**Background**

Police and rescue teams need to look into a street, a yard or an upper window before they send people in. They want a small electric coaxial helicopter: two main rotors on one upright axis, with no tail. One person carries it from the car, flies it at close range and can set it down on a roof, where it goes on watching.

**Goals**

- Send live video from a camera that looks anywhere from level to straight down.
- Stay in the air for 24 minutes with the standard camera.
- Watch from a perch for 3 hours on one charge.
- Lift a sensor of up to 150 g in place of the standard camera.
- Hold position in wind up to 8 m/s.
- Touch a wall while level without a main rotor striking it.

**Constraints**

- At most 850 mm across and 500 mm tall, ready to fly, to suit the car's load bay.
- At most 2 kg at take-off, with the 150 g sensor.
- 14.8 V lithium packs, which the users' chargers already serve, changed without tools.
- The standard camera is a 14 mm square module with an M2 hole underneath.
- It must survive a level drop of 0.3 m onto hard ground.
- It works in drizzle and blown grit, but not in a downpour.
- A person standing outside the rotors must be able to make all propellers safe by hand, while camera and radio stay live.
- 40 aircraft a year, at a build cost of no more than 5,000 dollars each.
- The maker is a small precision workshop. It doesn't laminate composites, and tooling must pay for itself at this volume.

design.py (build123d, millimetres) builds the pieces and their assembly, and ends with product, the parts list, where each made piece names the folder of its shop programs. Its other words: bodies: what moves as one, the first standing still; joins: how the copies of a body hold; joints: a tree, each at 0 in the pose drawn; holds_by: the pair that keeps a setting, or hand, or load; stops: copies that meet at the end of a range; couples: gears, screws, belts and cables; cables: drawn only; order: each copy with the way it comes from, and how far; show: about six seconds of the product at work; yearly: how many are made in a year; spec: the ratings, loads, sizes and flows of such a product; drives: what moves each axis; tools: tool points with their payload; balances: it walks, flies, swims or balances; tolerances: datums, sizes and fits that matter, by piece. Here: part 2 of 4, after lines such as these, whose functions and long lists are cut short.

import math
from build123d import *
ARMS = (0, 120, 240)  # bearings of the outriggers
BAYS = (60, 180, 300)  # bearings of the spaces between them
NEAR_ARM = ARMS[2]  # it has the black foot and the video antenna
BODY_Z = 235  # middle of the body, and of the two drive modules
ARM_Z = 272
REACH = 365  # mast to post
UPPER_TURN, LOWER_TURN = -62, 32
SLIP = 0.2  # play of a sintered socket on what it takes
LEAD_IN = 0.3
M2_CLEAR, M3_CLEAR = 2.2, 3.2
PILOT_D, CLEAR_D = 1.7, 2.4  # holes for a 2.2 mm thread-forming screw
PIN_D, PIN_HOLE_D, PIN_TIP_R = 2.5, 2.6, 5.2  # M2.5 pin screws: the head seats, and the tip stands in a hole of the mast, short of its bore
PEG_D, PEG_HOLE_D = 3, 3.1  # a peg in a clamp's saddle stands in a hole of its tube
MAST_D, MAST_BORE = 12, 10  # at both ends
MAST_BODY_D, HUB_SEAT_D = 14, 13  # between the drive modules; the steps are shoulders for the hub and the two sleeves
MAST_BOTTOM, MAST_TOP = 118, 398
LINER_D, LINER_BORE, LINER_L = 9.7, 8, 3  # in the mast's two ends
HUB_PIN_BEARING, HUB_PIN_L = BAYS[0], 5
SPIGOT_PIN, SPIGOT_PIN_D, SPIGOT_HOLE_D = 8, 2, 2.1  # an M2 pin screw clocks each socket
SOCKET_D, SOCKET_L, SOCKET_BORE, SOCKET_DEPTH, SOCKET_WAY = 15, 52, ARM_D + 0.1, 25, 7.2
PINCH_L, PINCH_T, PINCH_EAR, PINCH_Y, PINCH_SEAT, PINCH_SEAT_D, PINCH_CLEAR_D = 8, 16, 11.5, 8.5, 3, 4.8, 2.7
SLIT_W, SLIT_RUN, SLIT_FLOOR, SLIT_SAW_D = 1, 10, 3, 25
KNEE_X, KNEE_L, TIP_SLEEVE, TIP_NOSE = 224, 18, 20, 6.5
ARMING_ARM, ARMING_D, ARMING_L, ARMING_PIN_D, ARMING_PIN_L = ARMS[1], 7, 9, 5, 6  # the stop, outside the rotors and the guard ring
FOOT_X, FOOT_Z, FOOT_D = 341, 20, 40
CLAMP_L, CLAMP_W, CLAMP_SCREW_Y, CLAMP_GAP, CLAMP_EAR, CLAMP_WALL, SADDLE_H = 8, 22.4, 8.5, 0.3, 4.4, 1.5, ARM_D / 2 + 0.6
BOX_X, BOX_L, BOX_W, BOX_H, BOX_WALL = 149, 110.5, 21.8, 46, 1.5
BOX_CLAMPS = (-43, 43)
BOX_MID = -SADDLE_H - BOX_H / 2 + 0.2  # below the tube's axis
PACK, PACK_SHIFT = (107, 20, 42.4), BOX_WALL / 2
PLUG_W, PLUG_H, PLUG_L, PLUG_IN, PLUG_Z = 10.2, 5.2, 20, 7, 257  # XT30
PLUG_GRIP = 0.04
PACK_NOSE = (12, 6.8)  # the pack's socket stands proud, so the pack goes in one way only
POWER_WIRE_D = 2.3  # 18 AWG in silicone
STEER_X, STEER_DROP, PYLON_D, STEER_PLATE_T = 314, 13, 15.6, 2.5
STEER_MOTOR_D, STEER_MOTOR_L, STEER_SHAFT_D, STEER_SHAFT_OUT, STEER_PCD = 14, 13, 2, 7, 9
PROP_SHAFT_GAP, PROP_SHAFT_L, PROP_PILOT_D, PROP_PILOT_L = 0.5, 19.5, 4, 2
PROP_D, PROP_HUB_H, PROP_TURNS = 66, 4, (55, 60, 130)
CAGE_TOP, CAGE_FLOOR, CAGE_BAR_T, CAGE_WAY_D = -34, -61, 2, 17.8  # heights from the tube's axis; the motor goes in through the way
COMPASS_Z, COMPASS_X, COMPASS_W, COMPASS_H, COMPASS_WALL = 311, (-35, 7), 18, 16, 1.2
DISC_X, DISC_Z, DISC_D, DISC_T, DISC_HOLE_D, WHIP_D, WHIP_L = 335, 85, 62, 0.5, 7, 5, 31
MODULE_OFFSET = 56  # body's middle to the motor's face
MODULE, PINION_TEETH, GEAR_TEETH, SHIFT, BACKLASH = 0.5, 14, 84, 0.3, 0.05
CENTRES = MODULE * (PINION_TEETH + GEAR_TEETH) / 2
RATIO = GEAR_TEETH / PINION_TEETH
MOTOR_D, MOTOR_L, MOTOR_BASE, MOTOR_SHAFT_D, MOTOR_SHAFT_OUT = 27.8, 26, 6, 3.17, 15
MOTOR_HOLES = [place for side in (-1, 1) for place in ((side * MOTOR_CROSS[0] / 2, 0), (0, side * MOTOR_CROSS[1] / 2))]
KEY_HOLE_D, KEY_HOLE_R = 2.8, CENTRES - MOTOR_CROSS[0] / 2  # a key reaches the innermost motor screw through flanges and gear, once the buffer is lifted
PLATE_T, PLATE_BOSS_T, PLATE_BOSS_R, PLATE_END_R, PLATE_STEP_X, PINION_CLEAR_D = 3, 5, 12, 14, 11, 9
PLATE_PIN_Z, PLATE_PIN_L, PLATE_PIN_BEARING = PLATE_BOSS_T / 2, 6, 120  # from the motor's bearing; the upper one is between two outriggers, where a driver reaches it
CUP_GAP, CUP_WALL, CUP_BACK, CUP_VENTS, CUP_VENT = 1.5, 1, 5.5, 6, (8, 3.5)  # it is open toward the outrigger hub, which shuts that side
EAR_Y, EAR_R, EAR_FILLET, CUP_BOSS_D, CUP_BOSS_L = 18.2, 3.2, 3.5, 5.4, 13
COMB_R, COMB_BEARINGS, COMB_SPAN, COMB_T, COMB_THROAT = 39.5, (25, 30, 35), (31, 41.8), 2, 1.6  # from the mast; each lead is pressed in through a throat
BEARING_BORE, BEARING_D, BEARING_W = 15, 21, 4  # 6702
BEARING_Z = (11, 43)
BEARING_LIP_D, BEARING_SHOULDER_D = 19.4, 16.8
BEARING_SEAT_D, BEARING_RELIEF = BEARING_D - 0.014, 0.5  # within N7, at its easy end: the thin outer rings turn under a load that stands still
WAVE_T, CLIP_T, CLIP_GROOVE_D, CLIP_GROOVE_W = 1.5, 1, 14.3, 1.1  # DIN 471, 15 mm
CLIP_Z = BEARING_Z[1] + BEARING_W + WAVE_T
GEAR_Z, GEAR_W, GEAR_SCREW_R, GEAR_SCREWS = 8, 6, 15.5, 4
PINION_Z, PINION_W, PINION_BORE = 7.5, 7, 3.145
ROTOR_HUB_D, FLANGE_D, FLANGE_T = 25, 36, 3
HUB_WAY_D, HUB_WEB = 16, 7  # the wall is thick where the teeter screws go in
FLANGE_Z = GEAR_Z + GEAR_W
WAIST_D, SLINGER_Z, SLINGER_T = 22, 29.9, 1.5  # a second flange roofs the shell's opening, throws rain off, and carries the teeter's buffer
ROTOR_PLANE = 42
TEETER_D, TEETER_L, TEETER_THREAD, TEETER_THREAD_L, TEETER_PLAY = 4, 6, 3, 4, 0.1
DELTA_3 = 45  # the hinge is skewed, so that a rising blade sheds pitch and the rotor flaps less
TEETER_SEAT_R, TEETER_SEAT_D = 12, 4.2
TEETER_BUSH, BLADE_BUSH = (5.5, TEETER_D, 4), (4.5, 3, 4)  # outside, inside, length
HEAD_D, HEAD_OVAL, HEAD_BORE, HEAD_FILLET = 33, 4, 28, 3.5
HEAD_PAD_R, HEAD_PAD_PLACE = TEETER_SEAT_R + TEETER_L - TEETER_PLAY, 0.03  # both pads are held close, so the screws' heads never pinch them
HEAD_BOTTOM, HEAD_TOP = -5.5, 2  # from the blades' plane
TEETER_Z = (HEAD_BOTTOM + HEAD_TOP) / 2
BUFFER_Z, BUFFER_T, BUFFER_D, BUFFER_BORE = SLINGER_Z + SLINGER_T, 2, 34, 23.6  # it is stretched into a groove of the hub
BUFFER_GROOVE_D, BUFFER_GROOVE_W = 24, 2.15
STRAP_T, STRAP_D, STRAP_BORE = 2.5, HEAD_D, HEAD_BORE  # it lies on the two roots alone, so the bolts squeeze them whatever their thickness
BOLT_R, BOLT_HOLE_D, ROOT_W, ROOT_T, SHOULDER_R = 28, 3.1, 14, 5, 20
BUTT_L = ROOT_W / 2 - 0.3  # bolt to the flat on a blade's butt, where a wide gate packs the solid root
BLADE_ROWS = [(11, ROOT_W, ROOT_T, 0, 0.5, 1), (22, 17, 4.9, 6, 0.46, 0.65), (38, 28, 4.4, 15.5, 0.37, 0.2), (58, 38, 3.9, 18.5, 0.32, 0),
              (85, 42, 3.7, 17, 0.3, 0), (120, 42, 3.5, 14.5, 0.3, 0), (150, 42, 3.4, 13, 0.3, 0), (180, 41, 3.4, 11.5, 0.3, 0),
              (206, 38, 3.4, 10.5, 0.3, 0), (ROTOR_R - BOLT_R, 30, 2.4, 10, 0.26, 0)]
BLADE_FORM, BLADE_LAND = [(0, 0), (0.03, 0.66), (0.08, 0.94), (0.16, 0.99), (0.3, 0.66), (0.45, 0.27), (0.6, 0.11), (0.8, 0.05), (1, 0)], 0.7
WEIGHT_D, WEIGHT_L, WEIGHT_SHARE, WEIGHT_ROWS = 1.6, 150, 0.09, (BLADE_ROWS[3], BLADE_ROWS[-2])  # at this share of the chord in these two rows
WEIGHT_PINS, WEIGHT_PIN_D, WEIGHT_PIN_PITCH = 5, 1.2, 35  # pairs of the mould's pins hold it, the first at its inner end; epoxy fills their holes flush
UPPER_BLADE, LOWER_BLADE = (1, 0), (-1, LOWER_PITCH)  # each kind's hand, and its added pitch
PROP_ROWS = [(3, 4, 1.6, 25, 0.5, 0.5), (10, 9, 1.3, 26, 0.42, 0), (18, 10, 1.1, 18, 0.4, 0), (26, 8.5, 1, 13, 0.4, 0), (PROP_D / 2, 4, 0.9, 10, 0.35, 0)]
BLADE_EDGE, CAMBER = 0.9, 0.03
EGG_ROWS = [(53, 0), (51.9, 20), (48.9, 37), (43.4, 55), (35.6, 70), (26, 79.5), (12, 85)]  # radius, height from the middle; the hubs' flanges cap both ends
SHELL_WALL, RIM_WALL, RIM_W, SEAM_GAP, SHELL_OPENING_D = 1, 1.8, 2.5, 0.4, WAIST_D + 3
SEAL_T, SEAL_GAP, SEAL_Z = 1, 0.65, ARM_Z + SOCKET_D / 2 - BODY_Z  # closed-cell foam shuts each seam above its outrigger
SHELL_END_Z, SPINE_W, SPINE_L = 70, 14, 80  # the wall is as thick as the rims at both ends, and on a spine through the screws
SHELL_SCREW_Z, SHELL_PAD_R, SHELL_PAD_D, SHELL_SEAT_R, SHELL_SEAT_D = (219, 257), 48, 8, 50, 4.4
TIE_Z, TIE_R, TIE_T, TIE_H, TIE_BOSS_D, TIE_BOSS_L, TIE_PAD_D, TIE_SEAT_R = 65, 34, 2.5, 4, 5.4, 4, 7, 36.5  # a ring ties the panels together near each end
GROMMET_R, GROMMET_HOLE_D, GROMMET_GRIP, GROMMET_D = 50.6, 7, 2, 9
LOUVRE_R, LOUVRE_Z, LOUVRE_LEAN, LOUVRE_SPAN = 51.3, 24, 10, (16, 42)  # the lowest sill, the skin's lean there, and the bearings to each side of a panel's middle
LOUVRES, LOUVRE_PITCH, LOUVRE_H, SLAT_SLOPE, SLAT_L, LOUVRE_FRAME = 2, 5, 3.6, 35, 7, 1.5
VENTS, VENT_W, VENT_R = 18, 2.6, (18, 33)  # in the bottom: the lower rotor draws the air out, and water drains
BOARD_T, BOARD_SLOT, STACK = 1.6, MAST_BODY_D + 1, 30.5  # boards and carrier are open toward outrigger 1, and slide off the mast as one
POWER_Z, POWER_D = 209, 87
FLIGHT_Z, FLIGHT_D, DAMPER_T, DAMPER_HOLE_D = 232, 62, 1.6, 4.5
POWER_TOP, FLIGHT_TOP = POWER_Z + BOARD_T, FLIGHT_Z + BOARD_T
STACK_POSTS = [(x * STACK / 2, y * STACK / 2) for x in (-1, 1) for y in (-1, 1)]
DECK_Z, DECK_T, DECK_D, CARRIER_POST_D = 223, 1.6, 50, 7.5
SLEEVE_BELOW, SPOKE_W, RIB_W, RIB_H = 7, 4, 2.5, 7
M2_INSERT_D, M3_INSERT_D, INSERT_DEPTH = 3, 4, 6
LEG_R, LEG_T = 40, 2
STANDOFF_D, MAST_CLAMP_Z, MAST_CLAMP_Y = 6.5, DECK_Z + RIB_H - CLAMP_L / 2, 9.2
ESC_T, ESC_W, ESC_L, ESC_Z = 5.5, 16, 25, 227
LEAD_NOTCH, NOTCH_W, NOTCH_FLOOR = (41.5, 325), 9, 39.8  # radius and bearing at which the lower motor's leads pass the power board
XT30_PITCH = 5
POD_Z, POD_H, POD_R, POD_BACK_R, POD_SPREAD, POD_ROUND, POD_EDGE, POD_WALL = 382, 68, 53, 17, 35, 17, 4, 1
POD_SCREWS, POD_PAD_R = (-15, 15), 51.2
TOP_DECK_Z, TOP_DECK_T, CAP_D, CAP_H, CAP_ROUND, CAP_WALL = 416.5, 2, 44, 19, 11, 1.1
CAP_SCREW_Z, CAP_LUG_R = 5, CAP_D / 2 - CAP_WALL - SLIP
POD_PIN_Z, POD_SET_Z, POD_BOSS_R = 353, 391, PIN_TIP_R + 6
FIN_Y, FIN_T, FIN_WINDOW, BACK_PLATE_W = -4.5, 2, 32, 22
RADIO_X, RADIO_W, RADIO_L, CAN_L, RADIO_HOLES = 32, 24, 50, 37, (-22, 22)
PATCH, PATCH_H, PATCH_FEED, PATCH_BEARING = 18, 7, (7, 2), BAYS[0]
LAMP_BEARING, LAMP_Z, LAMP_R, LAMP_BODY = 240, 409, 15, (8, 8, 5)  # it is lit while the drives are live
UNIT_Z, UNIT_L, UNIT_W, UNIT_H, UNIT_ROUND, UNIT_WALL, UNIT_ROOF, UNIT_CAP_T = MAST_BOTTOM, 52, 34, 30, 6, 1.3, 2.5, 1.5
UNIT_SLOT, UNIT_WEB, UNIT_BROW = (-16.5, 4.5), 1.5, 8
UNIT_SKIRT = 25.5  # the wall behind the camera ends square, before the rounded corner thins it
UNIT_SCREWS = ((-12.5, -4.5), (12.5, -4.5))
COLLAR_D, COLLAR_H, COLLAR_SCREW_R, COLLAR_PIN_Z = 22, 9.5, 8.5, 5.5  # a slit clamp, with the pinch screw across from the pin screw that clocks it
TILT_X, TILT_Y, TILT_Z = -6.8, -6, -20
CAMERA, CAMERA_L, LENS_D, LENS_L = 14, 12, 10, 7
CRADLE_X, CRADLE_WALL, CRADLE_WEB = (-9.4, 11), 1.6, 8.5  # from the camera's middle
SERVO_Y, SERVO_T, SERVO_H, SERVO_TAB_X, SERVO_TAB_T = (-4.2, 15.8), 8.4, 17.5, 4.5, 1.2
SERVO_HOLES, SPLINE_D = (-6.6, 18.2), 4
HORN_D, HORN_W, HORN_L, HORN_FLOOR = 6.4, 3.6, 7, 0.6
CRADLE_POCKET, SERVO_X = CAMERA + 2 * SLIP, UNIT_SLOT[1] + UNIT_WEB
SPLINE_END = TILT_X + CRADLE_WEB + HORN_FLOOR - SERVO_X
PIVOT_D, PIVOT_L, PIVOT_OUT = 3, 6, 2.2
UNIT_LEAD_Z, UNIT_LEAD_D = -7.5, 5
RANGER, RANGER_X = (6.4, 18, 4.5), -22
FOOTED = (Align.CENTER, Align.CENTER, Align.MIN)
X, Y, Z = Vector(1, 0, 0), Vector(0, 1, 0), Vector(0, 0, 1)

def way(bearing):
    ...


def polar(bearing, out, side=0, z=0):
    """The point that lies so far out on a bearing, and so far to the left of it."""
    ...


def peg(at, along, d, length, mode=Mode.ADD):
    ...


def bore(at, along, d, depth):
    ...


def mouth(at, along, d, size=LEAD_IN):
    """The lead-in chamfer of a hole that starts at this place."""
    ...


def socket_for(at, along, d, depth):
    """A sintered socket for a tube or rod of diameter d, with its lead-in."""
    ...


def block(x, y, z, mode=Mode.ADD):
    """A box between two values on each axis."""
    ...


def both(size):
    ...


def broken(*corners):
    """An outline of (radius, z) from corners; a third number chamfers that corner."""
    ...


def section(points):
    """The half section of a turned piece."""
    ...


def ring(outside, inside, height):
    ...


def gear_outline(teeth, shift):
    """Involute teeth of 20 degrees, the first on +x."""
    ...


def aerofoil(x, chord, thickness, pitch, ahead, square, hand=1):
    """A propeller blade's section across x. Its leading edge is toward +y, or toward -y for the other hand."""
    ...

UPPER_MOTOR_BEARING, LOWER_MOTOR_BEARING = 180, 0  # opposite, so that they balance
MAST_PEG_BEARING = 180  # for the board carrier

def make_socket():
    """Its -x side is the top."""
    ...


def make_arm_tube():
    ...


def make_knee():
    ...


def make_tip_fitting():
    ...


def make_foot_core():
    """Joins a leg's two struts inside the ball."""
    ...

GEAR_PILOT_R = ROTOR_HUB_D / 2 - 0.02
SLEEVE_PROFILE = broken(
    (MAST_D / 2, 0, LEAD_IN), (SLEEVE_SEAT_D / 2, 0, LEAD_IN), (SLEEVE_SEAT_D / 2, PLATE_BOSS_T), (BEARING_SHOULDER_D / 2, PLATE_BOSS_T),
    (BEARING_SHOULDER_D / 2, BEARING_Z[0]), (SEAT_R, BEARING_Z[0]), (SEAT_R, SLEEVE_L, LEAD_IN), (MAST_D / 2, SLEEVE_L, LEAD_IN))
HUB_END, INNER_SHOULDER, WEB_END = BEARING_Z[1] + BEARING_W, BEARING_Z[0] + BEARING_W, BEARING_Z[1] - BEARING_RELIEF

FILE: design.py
# each outer ring is pressed against a shoulder, so the wave washer preloads both bearings through the hub
ROTOR_HUB_PROFILE = broken(
    (BEARING_SEAT_D / 2, BEARING_Z[0], LEAD_IN), (GEAR_PILOT_R, BEARING_Z[0], LEAD_IN), (GEAR_PILOT_R, FLANGE_Z), (FLANGE_D / 2, FLANGE_Z, LEAD_IN),
    (FLANGE_D / 2, FLANGE_Z + FLANGE_T), (WAIST_D / 2, FLANGE_Z + FLANGE_T), (WAIST_D / 2, SLINGER_Z), (FLANGE_D / 2, SLINGER_Z), (FLANGE_D / 2, BUFFER_Z, LEAD_IN),
    (BUFFER_GROOVE_D / 2, BUFFER_Z), (BUFFER_GROOVE_D / 2, BUFFER_Z + BUFFER_GROOVE_W), (ROTOR_HUB_D / 2, BUFFER_Z + BUFFER_GROOVE_W), (ROTOR_HUB_D / 2, HUB_END, LEAD_IN),
    (BEARING_SEAT_D / 2, HUB_END, LEAD_IN), (BEARING_SEAT_D / 2, BEARING_Z[1]), (BEARING_LIP_D / 2, BEARING_Z[1]), (BEARING_LIP_D / 2, WEB_END),
    (HUB_WAY_D / 2, WEB_END), (HUB_WAY_D / 2, WEB_END - HUB_WEB), (BEARING_LIP_D / 2, WEB_END - HUB_WEB), (BEARING_LIP_D / 2, INNER_SHOULDER),
    (BEARING_SEAT_D / 2, INNER_SHOULDER))
PLATE_PIN_R = PIN_TIP_R + PLATE_PIN_L
GEAR_RECESS = FLANGE_Z - BEARING_Z[0]
GEAR_HOLES = [polar(360 * (k + 0.5) / GEAR_SCREWS, GEAR_SCREW_R) for k in range(GEAR_SCREWS)]
KEY_HOLES = [Y * KEY_HOLE_R, -Y * KEY_HOLE_R]
EARS = [Vector(CENTRES, -EAR_Y), Vector(CENTRES, EAR_Y)]
TEETER_WAY = way(90 - DELTA_3)  # the hinge's axis, in the head


def plate_outline():
    lean = math.asin((PLATE_END_R - PLATE_BOSS_R) / CENTRES)
    boss, end = (Vector(-math.sin(lean), math.cos(lean)) * r for r in (PLATE_BOSS_R, PLATE_END_R))
    with BuildSketch() as sketch:
        with BuildLine():
            ThreePointArc(boss, (-PLATE_BOSS_R, 0), (boss.X, -boss.Y))
            ThreePointArc((CENTRES + end.X, end.Y), (CENTRES + PLATE_END_R, 0), (CENTRES + end.X, -end.Y))
            for side in (-1, 1):
                Line((boss.X, side * boss.Y), (CENTRES + end.X, side * end.Y))
        make_face()
        with Locations((CENTRES, 0)):
            SlotCenterToCenter(2 * EAR_Y, 2 * EAR_R, rotation=90)
        fillet(sketch.vertices().filter_by(lambda v: abs(abs(v.X - CENTRES) - EAR_R) < 0.01 and abs(v.Y) < PLATE_END_R), EAR_FILLET)
        with PolarLocations(PLATE_PIN_R, 1, PLATE_PIN_BEARING):
            Rectangle(PLATE_BOSS_R, PLATE_BOSS_R, align=(Align.MIN, Align.CENTER), mode=Mode.SUBTRACT)  # seat of the pin screw
    return sketch.sketch


def make_motor_plate():
    with BuildPart() as part:
        extrude(plate_outline(), amount=PLATE_BOSS_T)
        block((PLATE_STEP_X, 2 * CENTRES), both(2 * CENTRES), (PLATE_T, PLATE_BOSS_T), Mode.SUBTRACT)
        Hole(BEARING_BORE / 2)
        mouth(Z * PLATE_BOSS_T, -Z, BEARING_BORE)
        with Locations((CENTRES, 0)):
            Hole(PINION_CLEAR_D / 2)
            with Locations(*MOTOR_HOLES):
                Hole(M3_CLEAR / 2)
        with Locations(*EARS):
            Hole(CLEAR_D / 2)
        bore(Z * PLATE_PIN_Z, way(PLATE_PIN_BEARING), PIN_D, PLATE_BOSS_R + 1)
    return part.part


def comb_outline():
    first, last = COMB_BEARINGS[0] - 4, COMB_BEARINGS[-1] + 4
    with BuildSketch() as sketch:
        with BuildLine():
            for r in COMB_SPAN:
                CenterArc((0, 0), r, first, last - first)
            for bearing in (first, last):
                Line(*(polar(bearing, r) for r in COMB_SPAN))
        make_face()
        for bearing in COMB_BEARINGS:
            with PolarLocations(COMB_R, 1, bearing):
                Circle((POWER_WIRE_D + 0.1) / 2, mode=Mode.SUBTRACT)
                Rectangle(2 * POWER_WIRE_D, COMB_THROAT, align=(Align.MIN, Align.CENTER), mode=Mode.SUBTRACT)
    return sketch.sketch


def make_motor_guard():
    """Its origin is the motor plate's."""
    axis, inside, floor = X * CENTRES, MOTOR_D + 2 * CUP_GAP, -MOTOR_L - CUP_GAP
    bottom = floor - CUP_WALL
    with BuildPart() as part:
        peg(axis + Z * bottom, Z, inside + 2 * CUP_WALL, -bottom - MOTOR_BASE)
        block((0, CENTRES - CUP_BACK), both(2 * inside), (bottom, 0), Mode.SUBTRACT)
        peg(axis + Z * bottom, Z, MOTOR_D, CUP_WALL)
        for z in (bottom, -CUP_BOSS_L):
            extrude(Pos(0, 0, z) * comb_outline(), amount=COMB_T, dir=Z)
        bore(axis + Z * floor, Z, inside, -floor)
        for ear in EARS:
            peg(ear, -Z, CUP_BOSS_D, CUP_BOSS_L)
            block((CENTRES - 2, CENTRES + 2), (math.copysign(MOTOR_D / 2 + SLIP, ear.Y), ear.Y), (1 - MOTOR_BASE, 0))  # centres it on the motor's base
            bore(ear, -Z, PILOT_D, CUP_BOSS_L)
        with BuildSketch():
            with Locations(axis):
                with PolarLocations(CUP_VENT[0], CUP_VENTS):
                    SlotOverall(*CUP_VENT)
        extrude(amount=bottom, mode=Mode.SUBTRACT)
    return part.part


def make_rotor_sleeve():
    with BuildPart() as part:
        revolve(section(SLEEVE_PROFILE))
        add(Pos(0, 0, CLIP_Z + CLIP_T - CLIP_GROOVE_W) * ring(BEARING_D, CLIP_GROOVE_D, CLIP_GROOVE_W), mode=Mode.SUBTRACT)
        bore(Z * PLATE_PIN_Z, way(PLATE_PIN_BEARING), PIN_HOLE_D, BEARING_BORE)
    return part.part


def make_rotor_hub():
    with BuildPart() as part:
        revolve(section(ROTOR_HUB_PROFILE))
        for at in GEAR_HOLES:
            bore(at + Z * FLANGE_Z, Z, 2, FLANGE_T)
        with Locations(*KEY_HOLES):
            Hole(KEY_HOLE_D / 2)
        for side in (Y, -Y):
            bore(Z * (ROTOR_PLANE + TEETER_Z), side, TEETER_THREAD, ROTOR_HUB_D)
            bore(side * TEETER_SEAT_R + Z * (ROTOR_PLANE + TEETER_Z), side, TEETER_SEAT_D, TEETER_L)
    return part.part


def make_teeter_buffer():
    return ring(BUFFER_D, BUFFER_BORE, BUFFER_T)


def make_main_gear():
    with BuildPart() as part:
        extrude(gear_outline(GEAR_TEETH, -SHIFT), amount=GEAR_W, dir=Z)
        Hole(BEARING_LIP_D / 2)
        bore(Z * GEAR_W, -Z, ROTOR_HUB_D, GEAR_RECESS)
        mouth(Z * GEAR_W, -Z, ROTOR_HUB_D)
        with Locations(*GEAR_HOLES):
            Hole(M2_CLEAR / 2)
        with Locations(*KEY_HOLES):
            Hole(KEY_HOLE_D / 2)
    return part.part


def make_pinion():
    with BuildPart() as part:
        extrude(gear_outline(PINION_TEETH, SHIFT), amount=PINION_W, dir=Z)
        Hole(PINION_BORE / 2)
        mouth((0, 0, 0), Z, PINION_BORE)
    return part.part


def head_outline():
    with BuildSketch() as sketch:
        SlotCenterToCenter(HEAD_OVAL, HEAD_D, rotation=90 - DELTA_3)
        Rectangle(2 * HEAD_PAD_R, 2 * HEAD_D, rotation=90 - DELTA_3, mode=Mode.INTERSECT)
        SlotCenterToCenter(2 * BOLT_R, ROOT_W)
        fillet(sketch.vertices().filter_by(lambda v: abs(v.X) < SHOULDER_R and abs(abs(v.Y) - ROOT_W / 2) < 0.01), HEAD_FILLET)
    return sketch.sketch


def make_rotor_head():
    with BuildPart() as part:
        extrude(Pos(0, 0, HEAD_BOTTOM) * head_outline(), amount=HEAD_TOP - HEAD_BOTTOM)
        Hole(HEAD_BORE / 2)
        mouth(Z * HEAD_BOTTOM, Z, HEAD_BORE)
        with Locations((-BOLT_R, 0), (BOLT_R, 0)):
            Hole(BOLT_HOLE_D / 2)
        for side in (-1, 1):
            block((side * SHOULDER_R, side * 2 * BOLT_R), both(HEAD_D), (-ROOT_T / 2, HEAD_TOP), Mode.SUBTRACT)
        bore(Z * TEETER_Z - TEETER_WAY * HEAD_D, TEETER_WAY, TEETER_BUSH[0], 2 * HEAD_D)
    return part.part


def strap_outline():
    with BuildSketch() as sketch:
        Circle(STRAP_D / 2)
        SlotCenterToCenter(2 * BOLT_R, ROOT_W)
        fillet(sketch.vertices().filter_by(lambda v: abs(math.hypot(v.X, v.Y) - STRAP_D / 2) < 0.01), HEAD_FILLET)
    return sketch.sketch


def make_blade_strap():
    with BuildPart() as part:
        extrude(strap_outline(), amount=STRAP_T)
        Hole(STRAP_BORE / 2)
        with Locations((-BOLT_R, 0), (BOLT_R, 0)):
            Hole(BOLT_HOLE_D / 2)
    return part.part


def mean_line(row, s, hand, more_pitch):
    """The middle of a rotor blade's thickness, at this share of a row's chord. The leading edge is toward +y, or toward -y for the other hand."""
    x, chord, _, pitch, ahead, square = row
    p = Vector(x, chord * (ahead - s), 4 * CAMBER * chord * (1 - square) * (s * (1 - s) - 0.15)).rotate(Axis.X, pitch + more_pitch * (1 - square))
    return Vector(p.X, hand * p.Y, p.Z)


def blade_section(row, *kind):
    """Its thickness stands along the mould's pull, and the mould parts on the lands at nose and tail."""
    _, _, thickness, _, _, square = row
    halves = [(s, (BLADE_LAND + (thickness - BLADE_LAND) * (square + (1 - square) * full)) / 2) for s, full in BLADE_FORM]
    back, belly = ([mean_line(row, s, *kind) + Z * side * half for s, half in halves] for side in (1, -1))
    steps = [math.sqrt(s) for s, _ in BLADE_FORM]
    return Face(Wire([Edge.make_spline(back, parameters=steps), Edge.make_line(back[-1], belly[-1]),
                      Edge.make_spline(belly[::-1], parameters=[1 - step for step in steps[::-1]]), Edge.make_line(belly[0], back[0])]))


def weight_place(*kind):
    """The nose weight's inner end, with z along the rod."""
    inner, outer = (mean_line(row, WEIGHT_SHARE, *kind) for row in WEIGHT_ROWS)
    return Plane(inner, z_dir=outer - inner)


def blade(*kind):
    """Blades are weighed and paired, and each pair is tracked on a stand and trimmed with tape until it lies level on its teeter screws."""
    rod = weight_place(*kind)
    with BuildPart() as part:
        with BuildSketch():
            Circle(ROOT_W / 2)
            Rectangle(BLADE_ROWS[0][0], ROOT_W, align=(Align.MIN, Align.CENTER))
            with Locations((-BUTT_L, 0)):
                Rectangle(ROOT_W, ROOT_W, align=(Align.MAX, Align.CENTER), mode=Mode.SUBTRACT)
        extrude(amount=ROOT_T / 2, both=True)
        loft([blade_section(row, *kind) for row in BLADE_ROWS])
        Hole(BLADE_BUSH[0] / 2)
        bore(rod.origin, rod.z_dir, WEIGHT_D, WEIGHT_L)
        with Locations(*(rod.origin + rod.z_dir * k * WEIGHT_PIN_PITCH for k in range(WEIGHT_PINS))):
            Hole(WEIGHT_PIN_D / 2)
    return part.part


def make_upper_blade():
    return blade(*UPPER_BLADE)


def make_lower_blade():
    return blade(*LOWER_BLADE)


def make_nose_weight():
    with BuildPart() as part:
        peg((0, 0, 0), Z, WEIGHT_D, WEIGHT_L)
    return part.part


# ================================================================ body
def egg_line(inset):
    skin = Edge.make_spline([Vector(r, 0, z) for r, z in [(r, -z) for r, z in EGG_ROWS[:0:-1]] + EGG_ROWS])
    return Edge.make_spline([skin @ (k / 24) - Y.cross(skin % (k / 24)) * inset for k in range(25)]) if inset else skin


def egg(inset):
    """All that lies so far inside the body's skin."""
    skin = egg_line(inset)
    ends = Wire.make_polygon([skin @ 1, Z * (skin @ 1).Z, Z * (skin @ 0).Z, skin @ 0], close=False)
    return Solid.revolve(Face(Wire([skin, *ends.edges()])).rotate(Axis.Z, 180), 360, Axis.Z)


def wedge(margin, half_height):
    """The space between two outriggers, less a margin at each side."""
    apex, far = X * margin / math.sin(math.radians(60)), 3 * EGG_ROWS[0][0]
    with BuildPart() as part:
        with BuildSketch():
            Polygon(*(tuple(corner)[:2] for corner in (apex, apex + way(-60) * far, apex + way(60) * far)), align=None)
        extrude(amount=half_height, both=True)
    return part.part


def louvre_band(low, high, length, first, last):
    """What lies between two heights above the lowest sill and between two bearings, and slopes in as far as length."""
    sill, up, inward = Vector(LOUVRE_R, 0, LOUVRE_Z), Z - X * math.tan(math.radians(LOUVRE_LEAN)), (-X).rotate(Axis.Y, SLAT_SLOPE)
    corners = [sill + up * height + inward * run for height, run in ((low, -2), (low, length), (high, length), (high, -2))]
    return Solid.revolve(Face(Wire.make_polygon(corners)).rotate(Axis.Z, first), last - first, Axis.Z)


def make_shell():
    """A third of the body, with a thicker rim all round."""
    outside, room, inside_rims, panel = egg(0), egg(SHELL_WALL) & wedge(RIM_W, SHELL_END_Z), egg(RIM_WALL), wedge(SEAM_GAP / 2, BODY_Z)
    room -= Solid.make_box(2 * SHELL_PAD_R, SPINE_W, SPINE_L, Plane((0, -SPINE_W / 2, -SPINE_L / 2)))
    for r, z, d in (*((SHELL_PAD_R, z - BODY_Z, SHELL_PAD_D) for z in SHELL_SCREW_Z), *((TIE_R, z, TIE_PAD_D) for z in (-TIE_Z, TIE_Z))):
        pad = Solid.make_cylinder(d / 2, SHELL_PAD_D, Plane((r, 0, z), z_dir=X))
        room, inside_rims = room - pad, inside_rims - pad
    spans, sills = (LOUVRE_SPAN, (-LOUVRE_SPAN[1], -LOUVRE_SPAN[0])), [k * LOUVRE_PITCH for k in range(LOUVRES)]
    for first, last in spans:
        frame = louvre_band(-LOUVRE_FRAME, sills[-1] + LOUVRE_H + LOUVRE_FRAME, SLAT_L, first - LOUVRE_FRAME, last + LOUVRE_FRAME)
        room, inside_rims = room - frame, inside_rims - frame
    with BuildPart() as part:
        add(outside)
        add(room, mode=Mode.SUBTRACT)
        add(inside_rims, mode=Mode.SUBTRACT)
        Hole(SHELL_OPENING_D / 2)
        for r, z in (*((SHELL_SEAT_R, z - BODY_Z) for z in SHELL_SCREW_Z), (TIE_SEAT_R, -TIE_Z), (TIE_SEAT_R, TIE_Z)):
            bore(Z * z, X, CLEAR_D, 2 * SHELL_PAD_R)
            bore((r, 0, z), X, SHELL_SEAT_D, SHELL_PAD_D)
        for arm in (-60, 60):  # half holes for a socket and a grommet
            seat, out = polar(arm, GROMMET_R, 0, PLUG_Z - BODY_Z), way(arm)
            peg(seat - out * GROMMET_GRIP / 2, out, GROMMET_D + 2, GROMMET_GRIP)
            for side in (out, -out):
                bore(seat + side * GROMMET_GRIP / 2, side, GROMMET_D + 0.4, 3)
            bore(seat - out * 3, out, GROMMET_HOLE_D, 6)
            bore(Z * (ARM_Z - BODY_Z), out, SOCKET_D + 2 * SLIP, 2 * SHELL_PAD_R)
            with Locations(Rot(0, 0, arm)):
                block((0, SHELL_SEAT_R), both(SEAL_GAP), (ARM_Z - BODY_Z, BODY_Z), Mode.SUBTRACT)  # rebate for the seal
        add([louvre_band(sill, sill + LOUVRE_H, SLAT_L + 1, *span) for span in spans for sill in sills], mode=Mode.SUBTRACT)
        with BuildSketch(Plane.XY.offset(-SHELL_END_Z)):
            with PolarLocations(sum(VENT_R) / 2, VENTS, 180 / VENTS):
                SlotOverall(VENT_R[1] - VENT_R[0], VENT_W)
        extrude(amount=-25, mode=Mode.SUBTRACT)
        add(panel, mode=Mode.INTERSECT)
    return part.part


def seal_outline():
    """The section of a panel's rim, from the outrigger to the crown. X is the radius, Y the height."""
    outside, inside = ([(p.X, p.Z) for p in (line @ (1 - k / 18) for k in range(7))] for line in (egg_line(0), egg_line(RIM_WALL)))
    with BuildSketch() as sketch:
        with BuildLine():
            for points in (outside, inside):
                for k in range(0, len(points) - 1, 2):
                    ThreePointArc(*points[k:k + 3])
            for k in (0, -1):
                Line(outside[k], inside[k])
        make_face()
        with Locations((SHELL_OPENING_D / 2, SEAL_Z)):
            Rectangle(BODY_Z, BODY_Z, align=(Align.MIN, Align.MIN), mode=Mode.INTERSECT)
    return sketch.sketch


def make_seam_seal():
    with BuildPart() as part:
        extrude(seal_outline(), amount=SEAL_T, dir=Z)
    return part.part


def make_shell_ring():
    with BuildPart() as part:
        add(Pos(0, 0, -TIE_H / 2) * ring(2 * (TIE_R - SLIP), 2 * (TIE_R - SLIP - TIE_T), TIE_H))
        for bay in BAYS:
            peg(polar(bay, TIE_R), -way(bay), TIE_BOSS_D, TIE_BOSS_L)
            bore(polar(bay, TIE_R), -way(bay), PILOT_D, TIE_BOSS_L)
    return part.part


def make_board_carrier():
    low, high, clamp = POWER_TOP - DECK_Z, FLIGHT_Z - DAMPER_T - DECK_Z, MAST_CLAMP_Z - DECK_Z
    standoffs = [z - DECK_Z for z in SHELL_SCREW_Z]
    with BuildPart() as part:
        peg((0, 0, 0), Z, DECK_D, RIB_H)
        bore(Z * DECK_T, Z, DECK_D - 2 * RIB_W, RIB_H)
        block((-RIB_W - CLAMP_GAP, -CLAMP_GAP), both(DECK_D - RIB_W), (0, RIB_H))
        block((-MAST_BODY_D / 2 - RIB_W, -CLAMP_GAP), both(CLAMP_W + 2), (clamp - CLAMP_L / 2, RIB_H))  # saddle on the mast
        peg((0, 0, 0), -Z, MAST_BODY_D + 4, SLEEVE_BELOW)
        for bay in BAYS:
            with Locations(Rot(0, 0, bay)):
                block((MAST_BODY_D / 2, LEG_R + 3), both(SPOKE_W), (-SLEEVE_BELOW, ESC_Z - DECK_Z - 0.5))
                block((MAST_BODY_D / 2, LEG_R - ESC_T - 2.5), both(SPOKE_W), (0, RIB_H))
                block((LEG_R, LEG_R + LEG_T), both(ESC_W + 2), (0, ESC_Z + ESC_L - DECK_Z))  # seat of a speed controller
                block((LEG_R, LEG_R + 3), both(5), standoffs)
                for z in standoffs:
                    peg((LEG_R - 0.5, 0, z), X, STANDOFF_D, SHELL_PAD_R - LEG_R + 0.5)
                    bore((SHELL_PAD_R, 0, z), -X, M2_INSERT_D, INSERT_DEPTH)
        block((-CLAMP_GAP, DECK_D), both(CLAMP_W + 2 * SLIP), (low, RIB_H), Mode.SUBTRACT)
        for x, y in STACK_POSTS:
            peg((x, y, low), Z, CARRIER_POST_D, high - low)
            bore((x, y, low), Z, M3_INSERT_D, INSERT_DEPTH)
            bore((x, y, high), -Z, M3_INSERT_D, INSERT_DEPTH)
        Hole(MAST_BODY_D / 2)
        peg(polar(MAST_PEG_BEARING, MAST_BODY_D / 2 + SLIP, 0, clamp), -way(MAST_PEG_BEARING), PEG_D, 2)
        for y in (-MAST_CLAMP_Y, MAST_CLAMP_Y):
            bore((0, y, clamp), -X, PILOT_D, SADDLE_H + 1)
    return part.part


def board_outline(d, hole_d):
    with BuildSketch() as sketch:
        Circle(d / 2)
        with Locations((d / 2, 0)):
            SlotCenterToCenter(d, BOARD_SLOT, mode=Mode.SUBTRACT)
        with Locations(*STACK_POSTS):
            Circle(hole_d / 2, mode=Mode.SUBTRACT)
    return sketch.sketch

def make_power_board():
    with BuildPart() as part:
        extrude(board_outline(POWER_D, M3_CLEAR), amount=BOARD_T)
        with BuildSketch():
            with PolarLocations(NOTCH_FLOOR + NOTCH_W / 2, 1, LEAD_NOTCH[1]):
                RectangleRounded(NOTCH_W, NOTCH_W, 1.5)
        extrude(amount=BOARD_T, mode=Mode.SUBTRACT)
    return part.part


def make_flight_board():
    with BuildPart() as part:
        extrude(board_outline(FLIGHT_D, DAMPER_HOLE_D), amount=BOARD_T)
    return part.part


# ================================================================ top module
def pod_body(inset):
    """A sector of a barrel round the mast, with rounded edges."""
    slope = math.tan(math.radians(POD_SPREAD))
    apex, back, far = inset / math.sin(math.radians(POD_SPREAD)), POD_BACK_R - inset, POD_R + 5
    with BuildPart() as part:
        Cylinder(POD_R - inset, POD_H - 2 * inset, rotation=(0, 0, 180))
        fillet(part.edges().filter_by(GeomType.CIRCLE), POD_ROUND - inset)
        with BuildSketch():
            Polygon(*((x, side * (x - apex) * slope) for x, side in ((back, -1), (far, -1), (far, 1), (back, 1))), align=None)
        extrude(amount=POD_H, both=True, mode=Mode.INTERSECT)
        flanks = part.faces().filter_by(GeomType.PLANE).filter_by(lambda f: abs(f.normal_at().Y) > 0.5)
        fillet([e for f in flanks for e in f.edges() if e.center().X > back + 0.1], POD_EDGE - inset)
    return part.part


def make_pod():
    outside, room = pod_body(0), pod_body(POD_WALL)
    with BuildPart() as part:
        add(outside)
        add(room, mode=Mode.SUBTRACT)
        for z in POD_SCREWS:
            peg((POD_PAD_R, 0, z), X, 7, 1.3)
            bore((POD_PAD_R, 0, z), X, CLEAR_D, 3)
            bore((POD_R - SLIP, 0, z), X, 4.6, 1)
    return part.part


def make_pod_carrier():
    """Its origin is the middle of the pods."""
    bottom, top, deck = -POD_H / 2, MAST_TOP - POD_Z, TOP_DECK_Z - POD_Z
    hubs = ((bottom, bottom + 10), (top - 12, top + 2))
    with BuildPart() as part:
        for low, high in hubs:
            peg(Z * low, Z, MAST_D + 4.4, high - low)
        peg(Z * deck, Z, 2 * CAP_LUG_R, TOP_DECK_T)
        for bay in BAYS:
            with Locations(Rot(0, 0, bay)):
                block((POD_BACK_R - 1.6, POD_BACK_R - 0.1), both(BACK_PLATE_W), (bottom, deck))  # back plate of a pod
                for span in hubs:
                    block((MAST_D / 2, POD_BACK_R - 1), both(2), span)
                block((POD_BACK_R - 1, RADIO_X + RADIO_W / 2 + 2), (FIN_Y - FIN_T, FIN_Y), both(RADIO_L + 2))  # fin that carries a module
                block((POD_BACK_R - 2, POD_BACK_R), both(8), (top + 7, deck - 2), Mode.SUBTRACT)  # way for the leads
                block((POD_BACK_R + 4, RADIO_X + 8), (FIN_Y - FIN_T, FIN_Y), both(FIN_WINDOW), Mode.SUBTRACT)
                for z in POD_SCREWS:
                    block((RADIO_X + RADIO_W / 2 + 0.6, POD_PAD_R), (FIN_Y - FIN_T, 2.8), (z - 2.8, z + 2.8))
                    bore((POD_PAD_R, 0, z), -X, PILOT_D, 6)
                for z in RADIO_HOLES:
                    peg((RADIO_X, FIN_Y, z), -Y, 5.4, 5.2)
                    bore((RADIO_X, FIN_Y, z), -Y, PILOT_D, 6)
        for arm in ARMS:  # lugs for the cap
            with Locations(Rot(0, 0, arm)):
                block((CAP_LUG_R - 6, CAP_LUG_R - 0.1), both(5.4), (deck + TOP_DECK_T, deck + CAP_SCREW_Z + 2.7))
                bore((CAP_LUG_R, 0, deck + CAP_SCREW_Z), -X, PILOT_D, 7)
        for z, bearing in ((POD_PIN_Z, ARMS[0]), (POD_SET_Z, ARMS[1])):  # bosses for the screws that hold it on the mast
            peg(Z * (z - POD_Z), way(bearing), 7.5, POD_BOSS_R)
            bore(polar(bearing, POD_BOSS_R, 0, z - POD_Z), -way(bearing), 3.5, 4)
            bore(Z * (z - POD_Z), way(bearing), 2.8, POD_BOSS_R)
        with Locations(Rot(0, 0, LAMP_BEARING)):  # seat of the lamp
            length, width, height = LAMP_BODY
            z = LAMP_Z - POD_Z
            block((LAMP_R, LAMP_R + length), both(width + 3), (z - height / 2 - 1.5, deck - 0.5))
            block((LAMP_R, LAMP_R + 4), both(width + 3), (z, deck))
            block((LAMP_R, LAMP_R + length), both(width + 0.1), (z - height / 2 - 0.05, z + height / 2 + 0.05), Mode.SUBTRACT)
        socket_for(Z * bottom, Z, MAST_D, top - bottom)
        peg(Z * top, -Z, LINER_D, LINER_L)
        bore(Z * (top - LINER_L), Z, LINER_BORE, LINER_L + 2)
        bore(polar(PATCH_BEARING, *PATCH_FEED, deck), Z, 3, TOP_DECK_T)
    return part.part


def make_top_cap():
    with BuildPart() as part:
        Cylinder(CAP_D / 2, CAP_H, align=FOOTED, rotation=(0, 0, 60))
        fillet(part.edges().sort_by(Axis.Z)[-1], CAP_ROUND)
        offset(amount=-CAP_WALL, openings=part.faces().sort_by(Axis.Z)[0])
        for arm in ARMS:
            bore(Z * CAP_SCREW_Z, way(arm), CLEAR_D, CAP_D)
    return part.part


# ================================================================ lower unit
COLLAR_PROFILE = broken((MAST_D / 2, 0, LEAD_IN), (COLLAR_D / 2, 0, LEAD_IN), (COLLAR_D / 2, COLLAR_H, LEAD_IN), (MAST_D / 2, COLLAR_H, LEAD_IN))
COLLAR_PINCH = Vector(-COLLAR_SCREW_R, 0, COLLAR_PIN_Z)


def make_payload_collar():
    with BuildPart() as part:
        revolve(section(COLLAR_PROFILE))
        with Locations((0, -COLLAR_SCREW_R), (0, COLLAR_SCREW_R)):
            Hole(2 / 2)
        bore(Z * COLLAR_PIN_Z, X, PIN_D, COLLAR_D)
        block((-COLLAR_D, 0), both(SLIT_W), (0, COLLAR_H), Mode.SUBTRACT)
        bore(COLLAR_PINCH, Y, PIN_D, COLLAR_D)
        bore(COLLAR_PINCH, -Y, PINCH_CLEAR_D, COLLAR_D)
        bore(COLLAR_PINCH - Y * PINCH_SEAT, -Y, PINCH_SEAT_D, COLLAR_D)
    return part.part


def unit_outline(x, inset=0):
    with BuildSketch(Plane.YZ.offset(x)) as sketch:
        with Locations((0, -UNIT_H / 2)):
            RectangleRounded(UNIT_W - 2 * inset, UNIT_H - 2 * inset, UNIT_ROUND - inset)
    return sketch.sketch


def make_camera_housing():
    left, right = UNIT_SLOT
    with BuildPart() as part:
        extrude(unit_outline(0), amount=UNIT_L / 2, both=True)
        for web, side in ((left - UNIT_WEB, -X), (SERVO_X, X)):  # rooms for the range finder and the servo
            extrude(unit_outline(web, UNIT_WALL), amount=UNIT_L, dir=side, mode=Mode.SUBTRACT)
            for y, z in UNIT_SCREWS:
                peg((web, y, z), side, 7, UNIT_L / 2 - abs(web))
                bore(side * UNIT_L / 2 + Vector(0, y, z), -side, PILOT_D, 6.5)
        # the camera swings in a slot that is open to the front and below
        block(UNIT_SLOT, both(UNIT_W - 2 * UNIT_ROUND + 2), (-UNIT_H, -UNIT_ROOF), Mode.SUBTRACT)
        block(UNIT_SLOT, (-UNIT_W, UNIT_W / 2 - UNIT_WALL), (-UNIT_H, -UNIT_BROW), Mode.SUBTRACT)
        block(UNIT_SLOT, both(UNIT_W), (-UNIT_H, -UNIT_SKIRT), Mode.SUBTRACT)
        peg((0, 0, 0), Z, LINER_D, LINER_L)
        bore(Z * LINER_L, -Z, LINER_BORE, LINER_L + UNIT_ROOF)
        for y in (-COLLAR_SCREW_R, COLLAR_SCREW_R):
            bore((0, y, 0), -Z, M2_CLEAR, UNIT_ROOF)
        bore((left - UNIT_WEB, 0, UNIT_LEAD_Z), X, UNIT_LEAD_D, SERVO_X - left + UNIT_WEB)  # way for the leads
        bore((right, TILT_Y, TILT_Z), X, SERVO_T - SLIP, UNIT_WEB)
        for y in SERVO_HOLES:
            peg((SERVO_X, TILT_Y + y, TILT_Z), X, 4.4, SERVO_TAB_X)
            bore((right, TILT_Y + y, TILT_Z), X, PILOT_D, SERVO_TAB_X + UNIT_WEB)
        peg((left, TILT_Y, TILT_Z), -X, 7, PIVOT_L - PIVOT_OUT)
        bore((left, TILT_Y, TILT_Z), -X, PIVOT_D + 0.1, PIVOT_L)
        block((RANGER_X - 2, RANGER_X + 2), both(10), (-UNIT_H, -UNIT_H + UNIT_WALL), Mode.SUBTRACT)  # the range finder looks down
    return part.part


def make_housing_cap():
    with BuildPart() as part:
        extrude(unit_outline(0), amount=UNIT_CAP_T)
        chamfer(part.faces().sort_by(Axis.X)[-1].edges(), 0.6)
        for side in (-1, 1):
            y = side * (UNIT_W / 2 - UNIT_WALL - SLIP)
            block((-2, 0), (y, y - side * 1.2), (-UNIT_H + UNIT_ROUND, -10))
        for y, z in UNIT_SCREWS:
            bore((0, y, z), X, CLEAR_D, UNIT_CAP_T)
    return part.part


def horn_outline(play=0):
    with BuildSketch(Plane.YZ.offset(CRADLE_WEB)) as sketch:
        Circle((HORN_D + play) / 2)
        with Locations((0, (HORN_L - HORN_W / 2) / 2)):
            SlotCenterToCenter(HORN_L - HORN_W / 2, HORN_W + play, rotation=90)
    return sketch.sketch


def make_camera_cradle():
    with BuildPart() as part:
        block(CRADLE_X, (-CAMERA_L / 2, CAMERA_L / 2 + 1.2), both(CAMERA + 2 * CRADLE_WALL))
        fillet(part.edges().filter_by(Axis.X), 2)
        block(both(CRADLE_POCKET), both(CAMERA_L), (-CAMERA / 2, CAMERA / 2 + SLIP), Mode.SUBTRACT)
        block(both(9), (0, CAMERA_L), both(9), Mode.SUBTRACT)
        extrude(horn_outline(SLIP), amount=5, mode=Mode.SUBTRACT)
        bore((0, 0, 0), X, M2_CLEAR, CRADLE_X[1])
        mouth(X * CRADLE_POCKET / 2, X, M2_CLEAR, 1.15)
        bore((0, 0, 0), -X, PIVOT_D + SLIP, CAMERA)
        bore((0, 0, 0), -Z, M2_CLEAR, CAMERA)
    return part.part


# ================================================================ bought units
def make_motor_stator():
    with BuildPart() as part:
        peg((0, 0, 0), -Z, MOTOR_D, MOTOR_BASE)
        chamfer(part.edges().sort_by(Axis.Z)[-1], 1.5)
        peg((0, 0, 0), -Z, 22, MOTOR_L - 5)
        Hole(MOTOR_SHAFT_D / 2 + 0.02)
        for x, y in MOTOR_HOLES:
            bore((x, y, 0), -Z, 3, 5)
    return part.part


def make_motor_bell():
    with BuildPart() as part:
        revolve(section(broken((0, MOTOR_SHAFT_OUT), (MOTOR_SHAFT_D / 2, MOTOR_SHAFT_OUT, LEAD_IN), (MOTOR_SHAFT_D / 2, 4.9 - MOTOR_L), (4, 4.9 - MOTOR_L),
                               (4, 3 - MOTOR_L), (11.4, 3 - MOTOR_L), (11.4, -MOTOR_BASE - 0.5), (MOTOR_D / 2, -MOTOR_BASE - 0.5),
                               (MOTOR_D / 2, -MOTOR_L, 2), (0, -MOTOR_L))))
        with PolarLocations(8, 5):
            Hole(2.2)
    return part.part


def make_steering_stator():
    with BuildPart() as part:
        peg((0, 0, 0), -Z, STEER_MOTOR_D, 4)
        peg((0, 0, 0), -Z, 11, STEER_MOTOR_L - 2)
        Hole(STEER_SHAFT_D / 2 + 0.02)
        for x in both(STEER_PCD):
            bore((x, 0, 0), -Z, 2, 3.5)
    return part.part


def make_steering_bell():
    end = -STEER_MOTOR_L - STEER_SHAFT_OUT
    with BuildPart() as part:
        revolve(section(broken((0, 0.5), (STEER_SHAFT_D / 2, 0.5), (STEER_SHAFT_D / 2, 1.9 - STEER_MOTOR_L), (5.8, 1.9 - STEER_MOTOR_L), (5.8, -4.3),
                               (STEER_MOTOR_D / 2, -4.3), (STEER_MOTOR_D / 2, -STEER_MOTOR_L, 1), (STEER_SHAFT_D / 2, -STEER_MOTOR_L),
                               (STEER_SHAFT_D / 2, end, 0.2), (0, end))))
    return part.part


def make_propeller():
    wing = Solid.make_loft([aerofoil(*row, -1).outer_wire() for row in PROP_ROWS])
    with BuildPart() as part:
        peg((0, 0, 0), -Z, 8, PROP_HUB_H)
        with Locations(-Z * PROP_HUB_H / 2):
            with PolarLocations(0, 2):
                add(wing)
        bore((0, 0, 0), -Z, PROP_PILOT_D + 0.05, PROP_PILOT_L + SLIP)
        Hole(M2_CLEAR / 2)
    return part.part


def make_inner_ring():
    with BuildPart() as part:
        revolve(section(broken((BEARING_BORE / 2, 0, 0.2), (8.6, 0), (8.6, BEARING_W), (BEARING_BORE / 2, BEARING_W, 0.2))))
    return part.part


def make_outer_ring():
    """With the balls and shields, which stand back from its faces."""
    with BuildPart() as part:
        revolve(section(broken((BEARING_D / 2, 0, 0.2), (BEARING_D / 2, BEARING_W, 0.2), (9.5, BEARING_W), (9.5, BEARING_W - 0.2), (8.65, BEARING_W - 0.2),
                               (8.65, 0.2), (9.5, 0.2), (9.5, 0))))
    return part.part


def make_circlip():
    with BuildPart() as part:
        with BuildSketch():
            with Locations((-0.4, 0)):
                Circle(8.9)
            Rectangle(10.8, 7, align=(Align.MIN, Align.CENTER))
            Circle(10.8, mode=Mode.INTERSECT)
            Circle(CLIP_GROOVE_D / 2, mode=Mode.SUBTRACT)
            Rectangle(12, 1.2, align=(Align.MIN, Align.CENTER), mode=Mode.SUBTRACT)
            with Locations((8.9, -2), (8.9, 2)):
                Circle(0.85, mode=Mode.SUBTRACT)
        extrude(amount=CLIP_T)
    return part.part


def make_teeter_screw():
    with BuildPart() as part:
        revolve(section(broken((0, 2), (3, 2, LEAD_IN), (3, 0), (TEETER_D / 2 - 0.01, 0), (TEETER_D / 2 - 0.01, -TEETER_L), (TEETER_THREAD / 2, -TEETER_L),
                               (TEETER_THREAD / 2, -TEETER_L - TEETER_THREAD_L, LEAD_IN), (0, -TEETER_L - TEETER_THREAD_L))))
        drive_recess(2, 2, 1.5)
    return part.part


def plain_bush(outside, inside, length):
    """As sold: a little over its seat, and over its shaft."""
    return ring(outside + 0.03, inside + 0.03, length)


def make_battery():
    with BuildPart() as part:
        Box(*PACK)
        fillet(part.edges().filter_by(Axis.Y), 2)
        with Locations((-PACK[0] / 2, PACK_SHIFT, PLUG_Z - ARM_Z - BOX_MID)):
            block((-BOX_WALL, 0), both(PACK_NOSE[0]), both(PACK_NOSE[1]))
            block((-BOX_WALL, PLUG_IN), both(PLUG_W), both(PLUG_H), Mode.SUBTRACT)
    return part.part


def make_battery_plug():
    with BuildPart() as part:
        block((-PLUG_L, 0), both(PLUG_W + PLUG_GRIP), both(PLUG_H + PLUG_GRIP))
        fillet(part.edges().filter_by(Axis.X), 1)
        for y in both(XT30_PITCH):
            bore((0, y, 0), -X, POWER_WIRE_D + SLIP, PLUG_L)
    return part.part


def grommet(hole, inside, outside, grip, flange):
    with BuildPart() as part:
        add(Pos(0, 0, -flange) * ring(outside, inside, grip + 2 * flange))
        add(ring(outside + 1, hole, grip), mode=Mode.SUBTRACT)
    return part.part


def slab(length, width, height, radius=1):
    with BuildPart() as part:
        with BuildSketch():
            RectangleRounded(length, width, radius)
        extrude(amount=height)
    return part.part


def make_radio():
    """A module's board with its screening can, lying on z = 0."""
    with BuildPart() as part:
        add(slab(RADIO_W, RADIO_L, BOARD_T))
        add(slab(RADIO_W - 1, CAN_L, 7.5))
        with Locations(*((0, y) for y in RADIO_HOLES)):
            Hole(CLEAR_D / 2)
    return part.part


def make_arming_socket():
    with BuildPart() as part:
        peg((0, 0, 0), -X, ARMING_D, ARMING_L)
        peg((0, 0, 0), X, ARMING_D + 2, 1)
        bore(X, -X, ARMING_PIN_D, ARMING_PIN_L)
    return part.part


def make_arming_plug():
    """Its latch lets go only when the sleeve is pulled."""
    with BuildPart() as part:
        peg(X * 1.3, X, ARMING_D + 1, ARMING_L)
        fillet(part.edges().sort_by(Axis.X)[-1], 1)
        peg(X * (1 - ARMING_PIN_L), X, ARMING_PIN_D + PLUG_GRIP, ARMING_PIN_L + 1)
    return part.part


def make_lamp():
    length, width, height = LAMP_BODY
    with BuildPart() as part:
        block((length, length + 9), both(10), both(13))
        fillet(part.edges(), 1.5)
        block((0, length), both(width), both(height))
    return part.part


def make_whip():
    with BuildPart() as part:
        with BuildSketch():
            RegularPolygon(4, 6, major_radius=False)
        extrude(amount=-2)
        peg((0, 0, 0), Z, WHIP_D, 7)
        peg((0, 0, 0), -Z, 1.2, WHIP_L)
    return part.part


def make_camera():
    with BuildPart() as part:
        block(both(CAMERA), both(CAMERA_L), both(CAMERA))
        peg(-Y * CAMERA_L / 2, -Y, LENS_D - 2, LENS_L - 3)
        peg(-Y * (CAMERA_L / 2 + LENS_L), Y, LENS_D, 3)
        mouth(-Y * (CAMERA_L / 2 + LENS_L), Y, 6, 1)
        bore(-Z * CAMERA / 2, Z, 2, 3.5)
    return part.part


def make_servo_case():
    with BuildPart() as part:
        block((0, SERVO_H), SERVO_Y, both(SERVO_T))
        block((SERVO_TAB_X, SERVO_TAB_X + SERVO_TAB_T), (SERVO_HOLES[0] - 2, SERVO_HOLES[1] + 2), both(SERVO_T - 2))
        peg((0, 0, 0), -X, SERVO_T - 2 * SLIP, UNIT_WEB - 0.1)
        bore(-X * UNIT_WEB, X, SPLINE_D + 0.06, 5)
        for y in SERVO_HOLES:
            bore((0, y, 0), X, CLEAR_D, SERVO_H)
    return part.part


def make_servo_output():
    """The spline's fine teeth are left out, here and in the horn"""
    with BuildPart() as part:
        peg(X * SPLINE_END, X, SPLINE_D, 4.9 - UNIT_WEB - SPLINE_END)
        bore(X * SPLINE_END, X, 2, 4.5)
    return part.part


def make_servo_horn():
    with BuildPart() as part:
        extrude(horn_outline(), amount=CRADLE_X[1] - CRADLE_WEB)
        bore(X * (CRADLE_WEB + HORN_FLOOR), X, SPLINE_D - PLUG_GRIP, 5)
        bore(X * CRADLE_WEB, X, M2_CLEAR, 5)
    return part.part


def screw(d, length, head_d, head_h, key, crown=0):
    """A cap, pan or button head screw with its head on z = 0. crown rounds the head."""
    with BuildPart() as part:
        peg((0, 0, 0), Z, head_d, head_h)
        fillet(part.edges().sort_by(Axis.Z)[-1], crown or d / 10)
        peg((0, 0, 0), -Z, d, length)
        chamfer(part.edges().sort_by(Axis.Z)[0], d / 8)
        drive_recess(head_h, key, head_h * 0.55)
    return part.part


def drive_recess(top, key, depth):
    """A hexagon socket for a key of that size, or else a cross recess."""
    with BuildSketch(Plane.XY.offset(top)) as recess:
        if key:
            RegularPolygon(key / 2, 6, major_radius=False)
        else:
            Rectangle(2.2, 0.5)
            Rectangle(0.5, 2.2)
    extrude(recess.sketch, amount=-depth, mode=Mode.SUBTRACT)


def set_screw(d, length, key):
    with BuildPart() as part:
        peg((0, 0, 0), -Z, d, length)
        chamfer(part.edges().sort_by(Axis.Z)[0], d / 8)
        drive_recess(0, key, length * 0.4)
    return part.part


def countersunk_screw(d, length):
    with BuildPart() as part:
        revolve(section(broken((0, 0), (1.12 * d, 0), (d / 2, -0.62 * d), (d / 2, -length, d / 10), (0, -length))))
        drive_recess(0, 1.3, 0.9)
    return part.part


def nut(d, flats, height, collar=0):
    with BuildPart() as part:
        with BuildSketch():
            RegularPolygon(flats / 2, 6, major_radius=False)
        extrude(amount=height)
        peg((0, 0, 0), Z, flats - 0.3, height + collar)
        Hole(d / 2)
    return part.part


def insert(d, length):
    with BuildPart() as part:
        peg((0, 0, 0), -Z, d + 1, length)
        Hole(d / 2)
    return part.part


def dowel(d, length):
    with BuildPart() as part:
        peg((0, 0, 0), Z, d, length)
        chamfer(part.edges().filter_by(GeomType.CIRCLE), d / 10)
    return part.part


# ================================================================ places
def facing(at, along):
    """The place of a screw whose head looks that way."""
    return Plane(at, z_dir=along).location


def pinned(bearing, z, length):
    return facing(polar(bearing, PIN_TIP_R + length, 0, z), way(bearing))


ON_ARM = [Rot(0, 0, arm) for arm in ARMS]
ON_TUBE = [arm * Pos(0, 0, ARM_Z) for arm in ON_ARM]
ON_BOX = [tube * Pos(BOX_X, 0, 0) for tube in ON_TUBE]
ON_CLAMP = [tube * Pos(x, 0, 0) for tube in ON_TUBE for x in (BOX_X + BOX_CLAMPS[0], BOX_X + BOX_CLAMPS[1], STEER_X)]
ON_STEERING = [tube * Pos(STEER_X, 0, -STEER_DROP) for tube in ON_TUBE]
ON_CAGE = ON_TUBE[1] * Pos(STEER_X, 0, CAGE_FLOOR)
ON_PROP_SHAFT = [motor * Pos(0, 0, -STEER_MOTOR_L - PROP_SHAFT_GAP) for motor in ON_STEERING]
ON_FOOT = [arm * Pos(FOOT_X, 0, FOOT_Z) for arm in ON_ARM]
ON_COMPASS = Pos(REACH, 0, COMPASS_Z)
ON_DISC = Rot(0, 0, NEAR_ARM) * Pos(DISC_X, 0, DISC_Z)
ON_POD = [Rot(0, 0, bay) * Pos(0, 0, POD_Z) for bay in BAYS]
ON_RADIO = [pod * Pos(RADIO_X, FIN_Y, 0) * Rot(-90, 0, 0) for pod in ON_POD]
ON_LAMP = Rot(0, 0, LAMP_BEARING) * Pos(LAMP_R, 0, LAMP_Z)
ON_ARMING = Rot(0, 0, ARMING_ARM) * Pos(REACH + TIP_NOSE, 0, ARM_Z)
ON_ESC = [Rot(0, 0, bay) * Pos(LEG_R - ESC_T / 2, 0, ESC_Z) for bay in BAYS]
ON_MAST_CLAMP = Pos(0, 0, MAST_CLAMP_Z) * Rot(0, 90, 0)
ON_UNIT = Pos(0, 0, UNIT_Z)
ON_UNIT_END = [ON_UNIT * Rot(0, 0, turn) * Pos(UNIT_L / 2, 0, 0) for turn in (0, 180)]
ON_CAMERA = ON_UNIT * Pos(TILT_X, TILT_Y, TILT_Z)
ON_SERVO = ON_UNIT * Pos(SERVO_X, TILT_Y, TILT_Z)
ON_MODULE = [Pos(0, 0, BODY_Z + MODULE_OFFSET) * Rot(0, 0, UPPER_MOTOR_BEARING), Pos(0, 0, BODY_Z - MODULE_OFFSET) * Rot(0, 0, LOWER_MOTOR_BEARING) * Rot(180, 0, 0)]
ROTOR_TURNS = (UPPER_TURN - UPPER_MOTOR_BEARING - DELTA_3, LOWER_MOTOR_BEARING - LOWER_TURN - DELTA_3)
ON_ROTOR = [module * Rot(0, 0, turn) for module, turn in zip(ON_MODULE, ROTOR_TURNS)]
ON_MOTOR = [module * Pos(CENTRES, 0, 0) for module in ON_MODULE]
ON_PINION = [motor * Pos(0, 0, PINION_Z) * Rot(0, 0, 180 + 180 / PINION_TEETH - RATIO * turn) for motor, turn in zip(ON_MOTOR, ROTOR_TURNS)]
ON_HEAD = [rotor * Pos(0, 0, ROTOR_PLANE) * Rot(0, 0, DELTA_3) for rotor in ON_ROTOR]
ON_BOLT = [head * Rot(0, 0, turn) * Pos(BOLT_R, 0, 0) for head in ON_HEAD for turn in (0, 180)]
ON_WEIGHT = [*(bolt * weight_place(*UPPER_BLADE).location for bolt in ON_BOLT[:2]),
             *(bolt * Rot(180, 0, 0) * weight_place(*LOWER_BLADE).location for bolt in ON_BOLT[2:])]

if __name__ == "__main__":
    tapping, long_tapping, compass_screw = (screw(2.2, length, 4.2, 1.8, None, 1) for length in (6.5, 9.5, 16))
    lock_screw, pin_screw, long_pin_screw = (screw(PIN_D, length, 4.7, 1.4, 1.5, 1.1) for length in (4, HUB_PIN_L, PLATE_PIN_L))
    button_screw, pinch_screw, socket_screw = screw(3, 6, 5.7, 1.65, 2, 1.4), screw(PIN_D, 8, 4.5, 2.5, 2), screw(SPIGOT_PIN_D, 4, 3.8, 2, 1.5)
    teeter_screw, teeter_bush, blade_bush = make_teeter_screw(), plain_bush(*TEETER_BUSH), plain_bush(*BLADE_BUSH)
    teeter_buffer, seam_seal = make_teeter_buffer(), make_seam_seal()
    blade_strap, shell, shell_ring, foot_core = make_blade_strap(), make_shell(), make_shell_ring(), make_foot_core()
    socket, arm_tube, knee, tip_fitting = make_socket(), make_arm_tube(), make_knee(), make_tip_fitting()
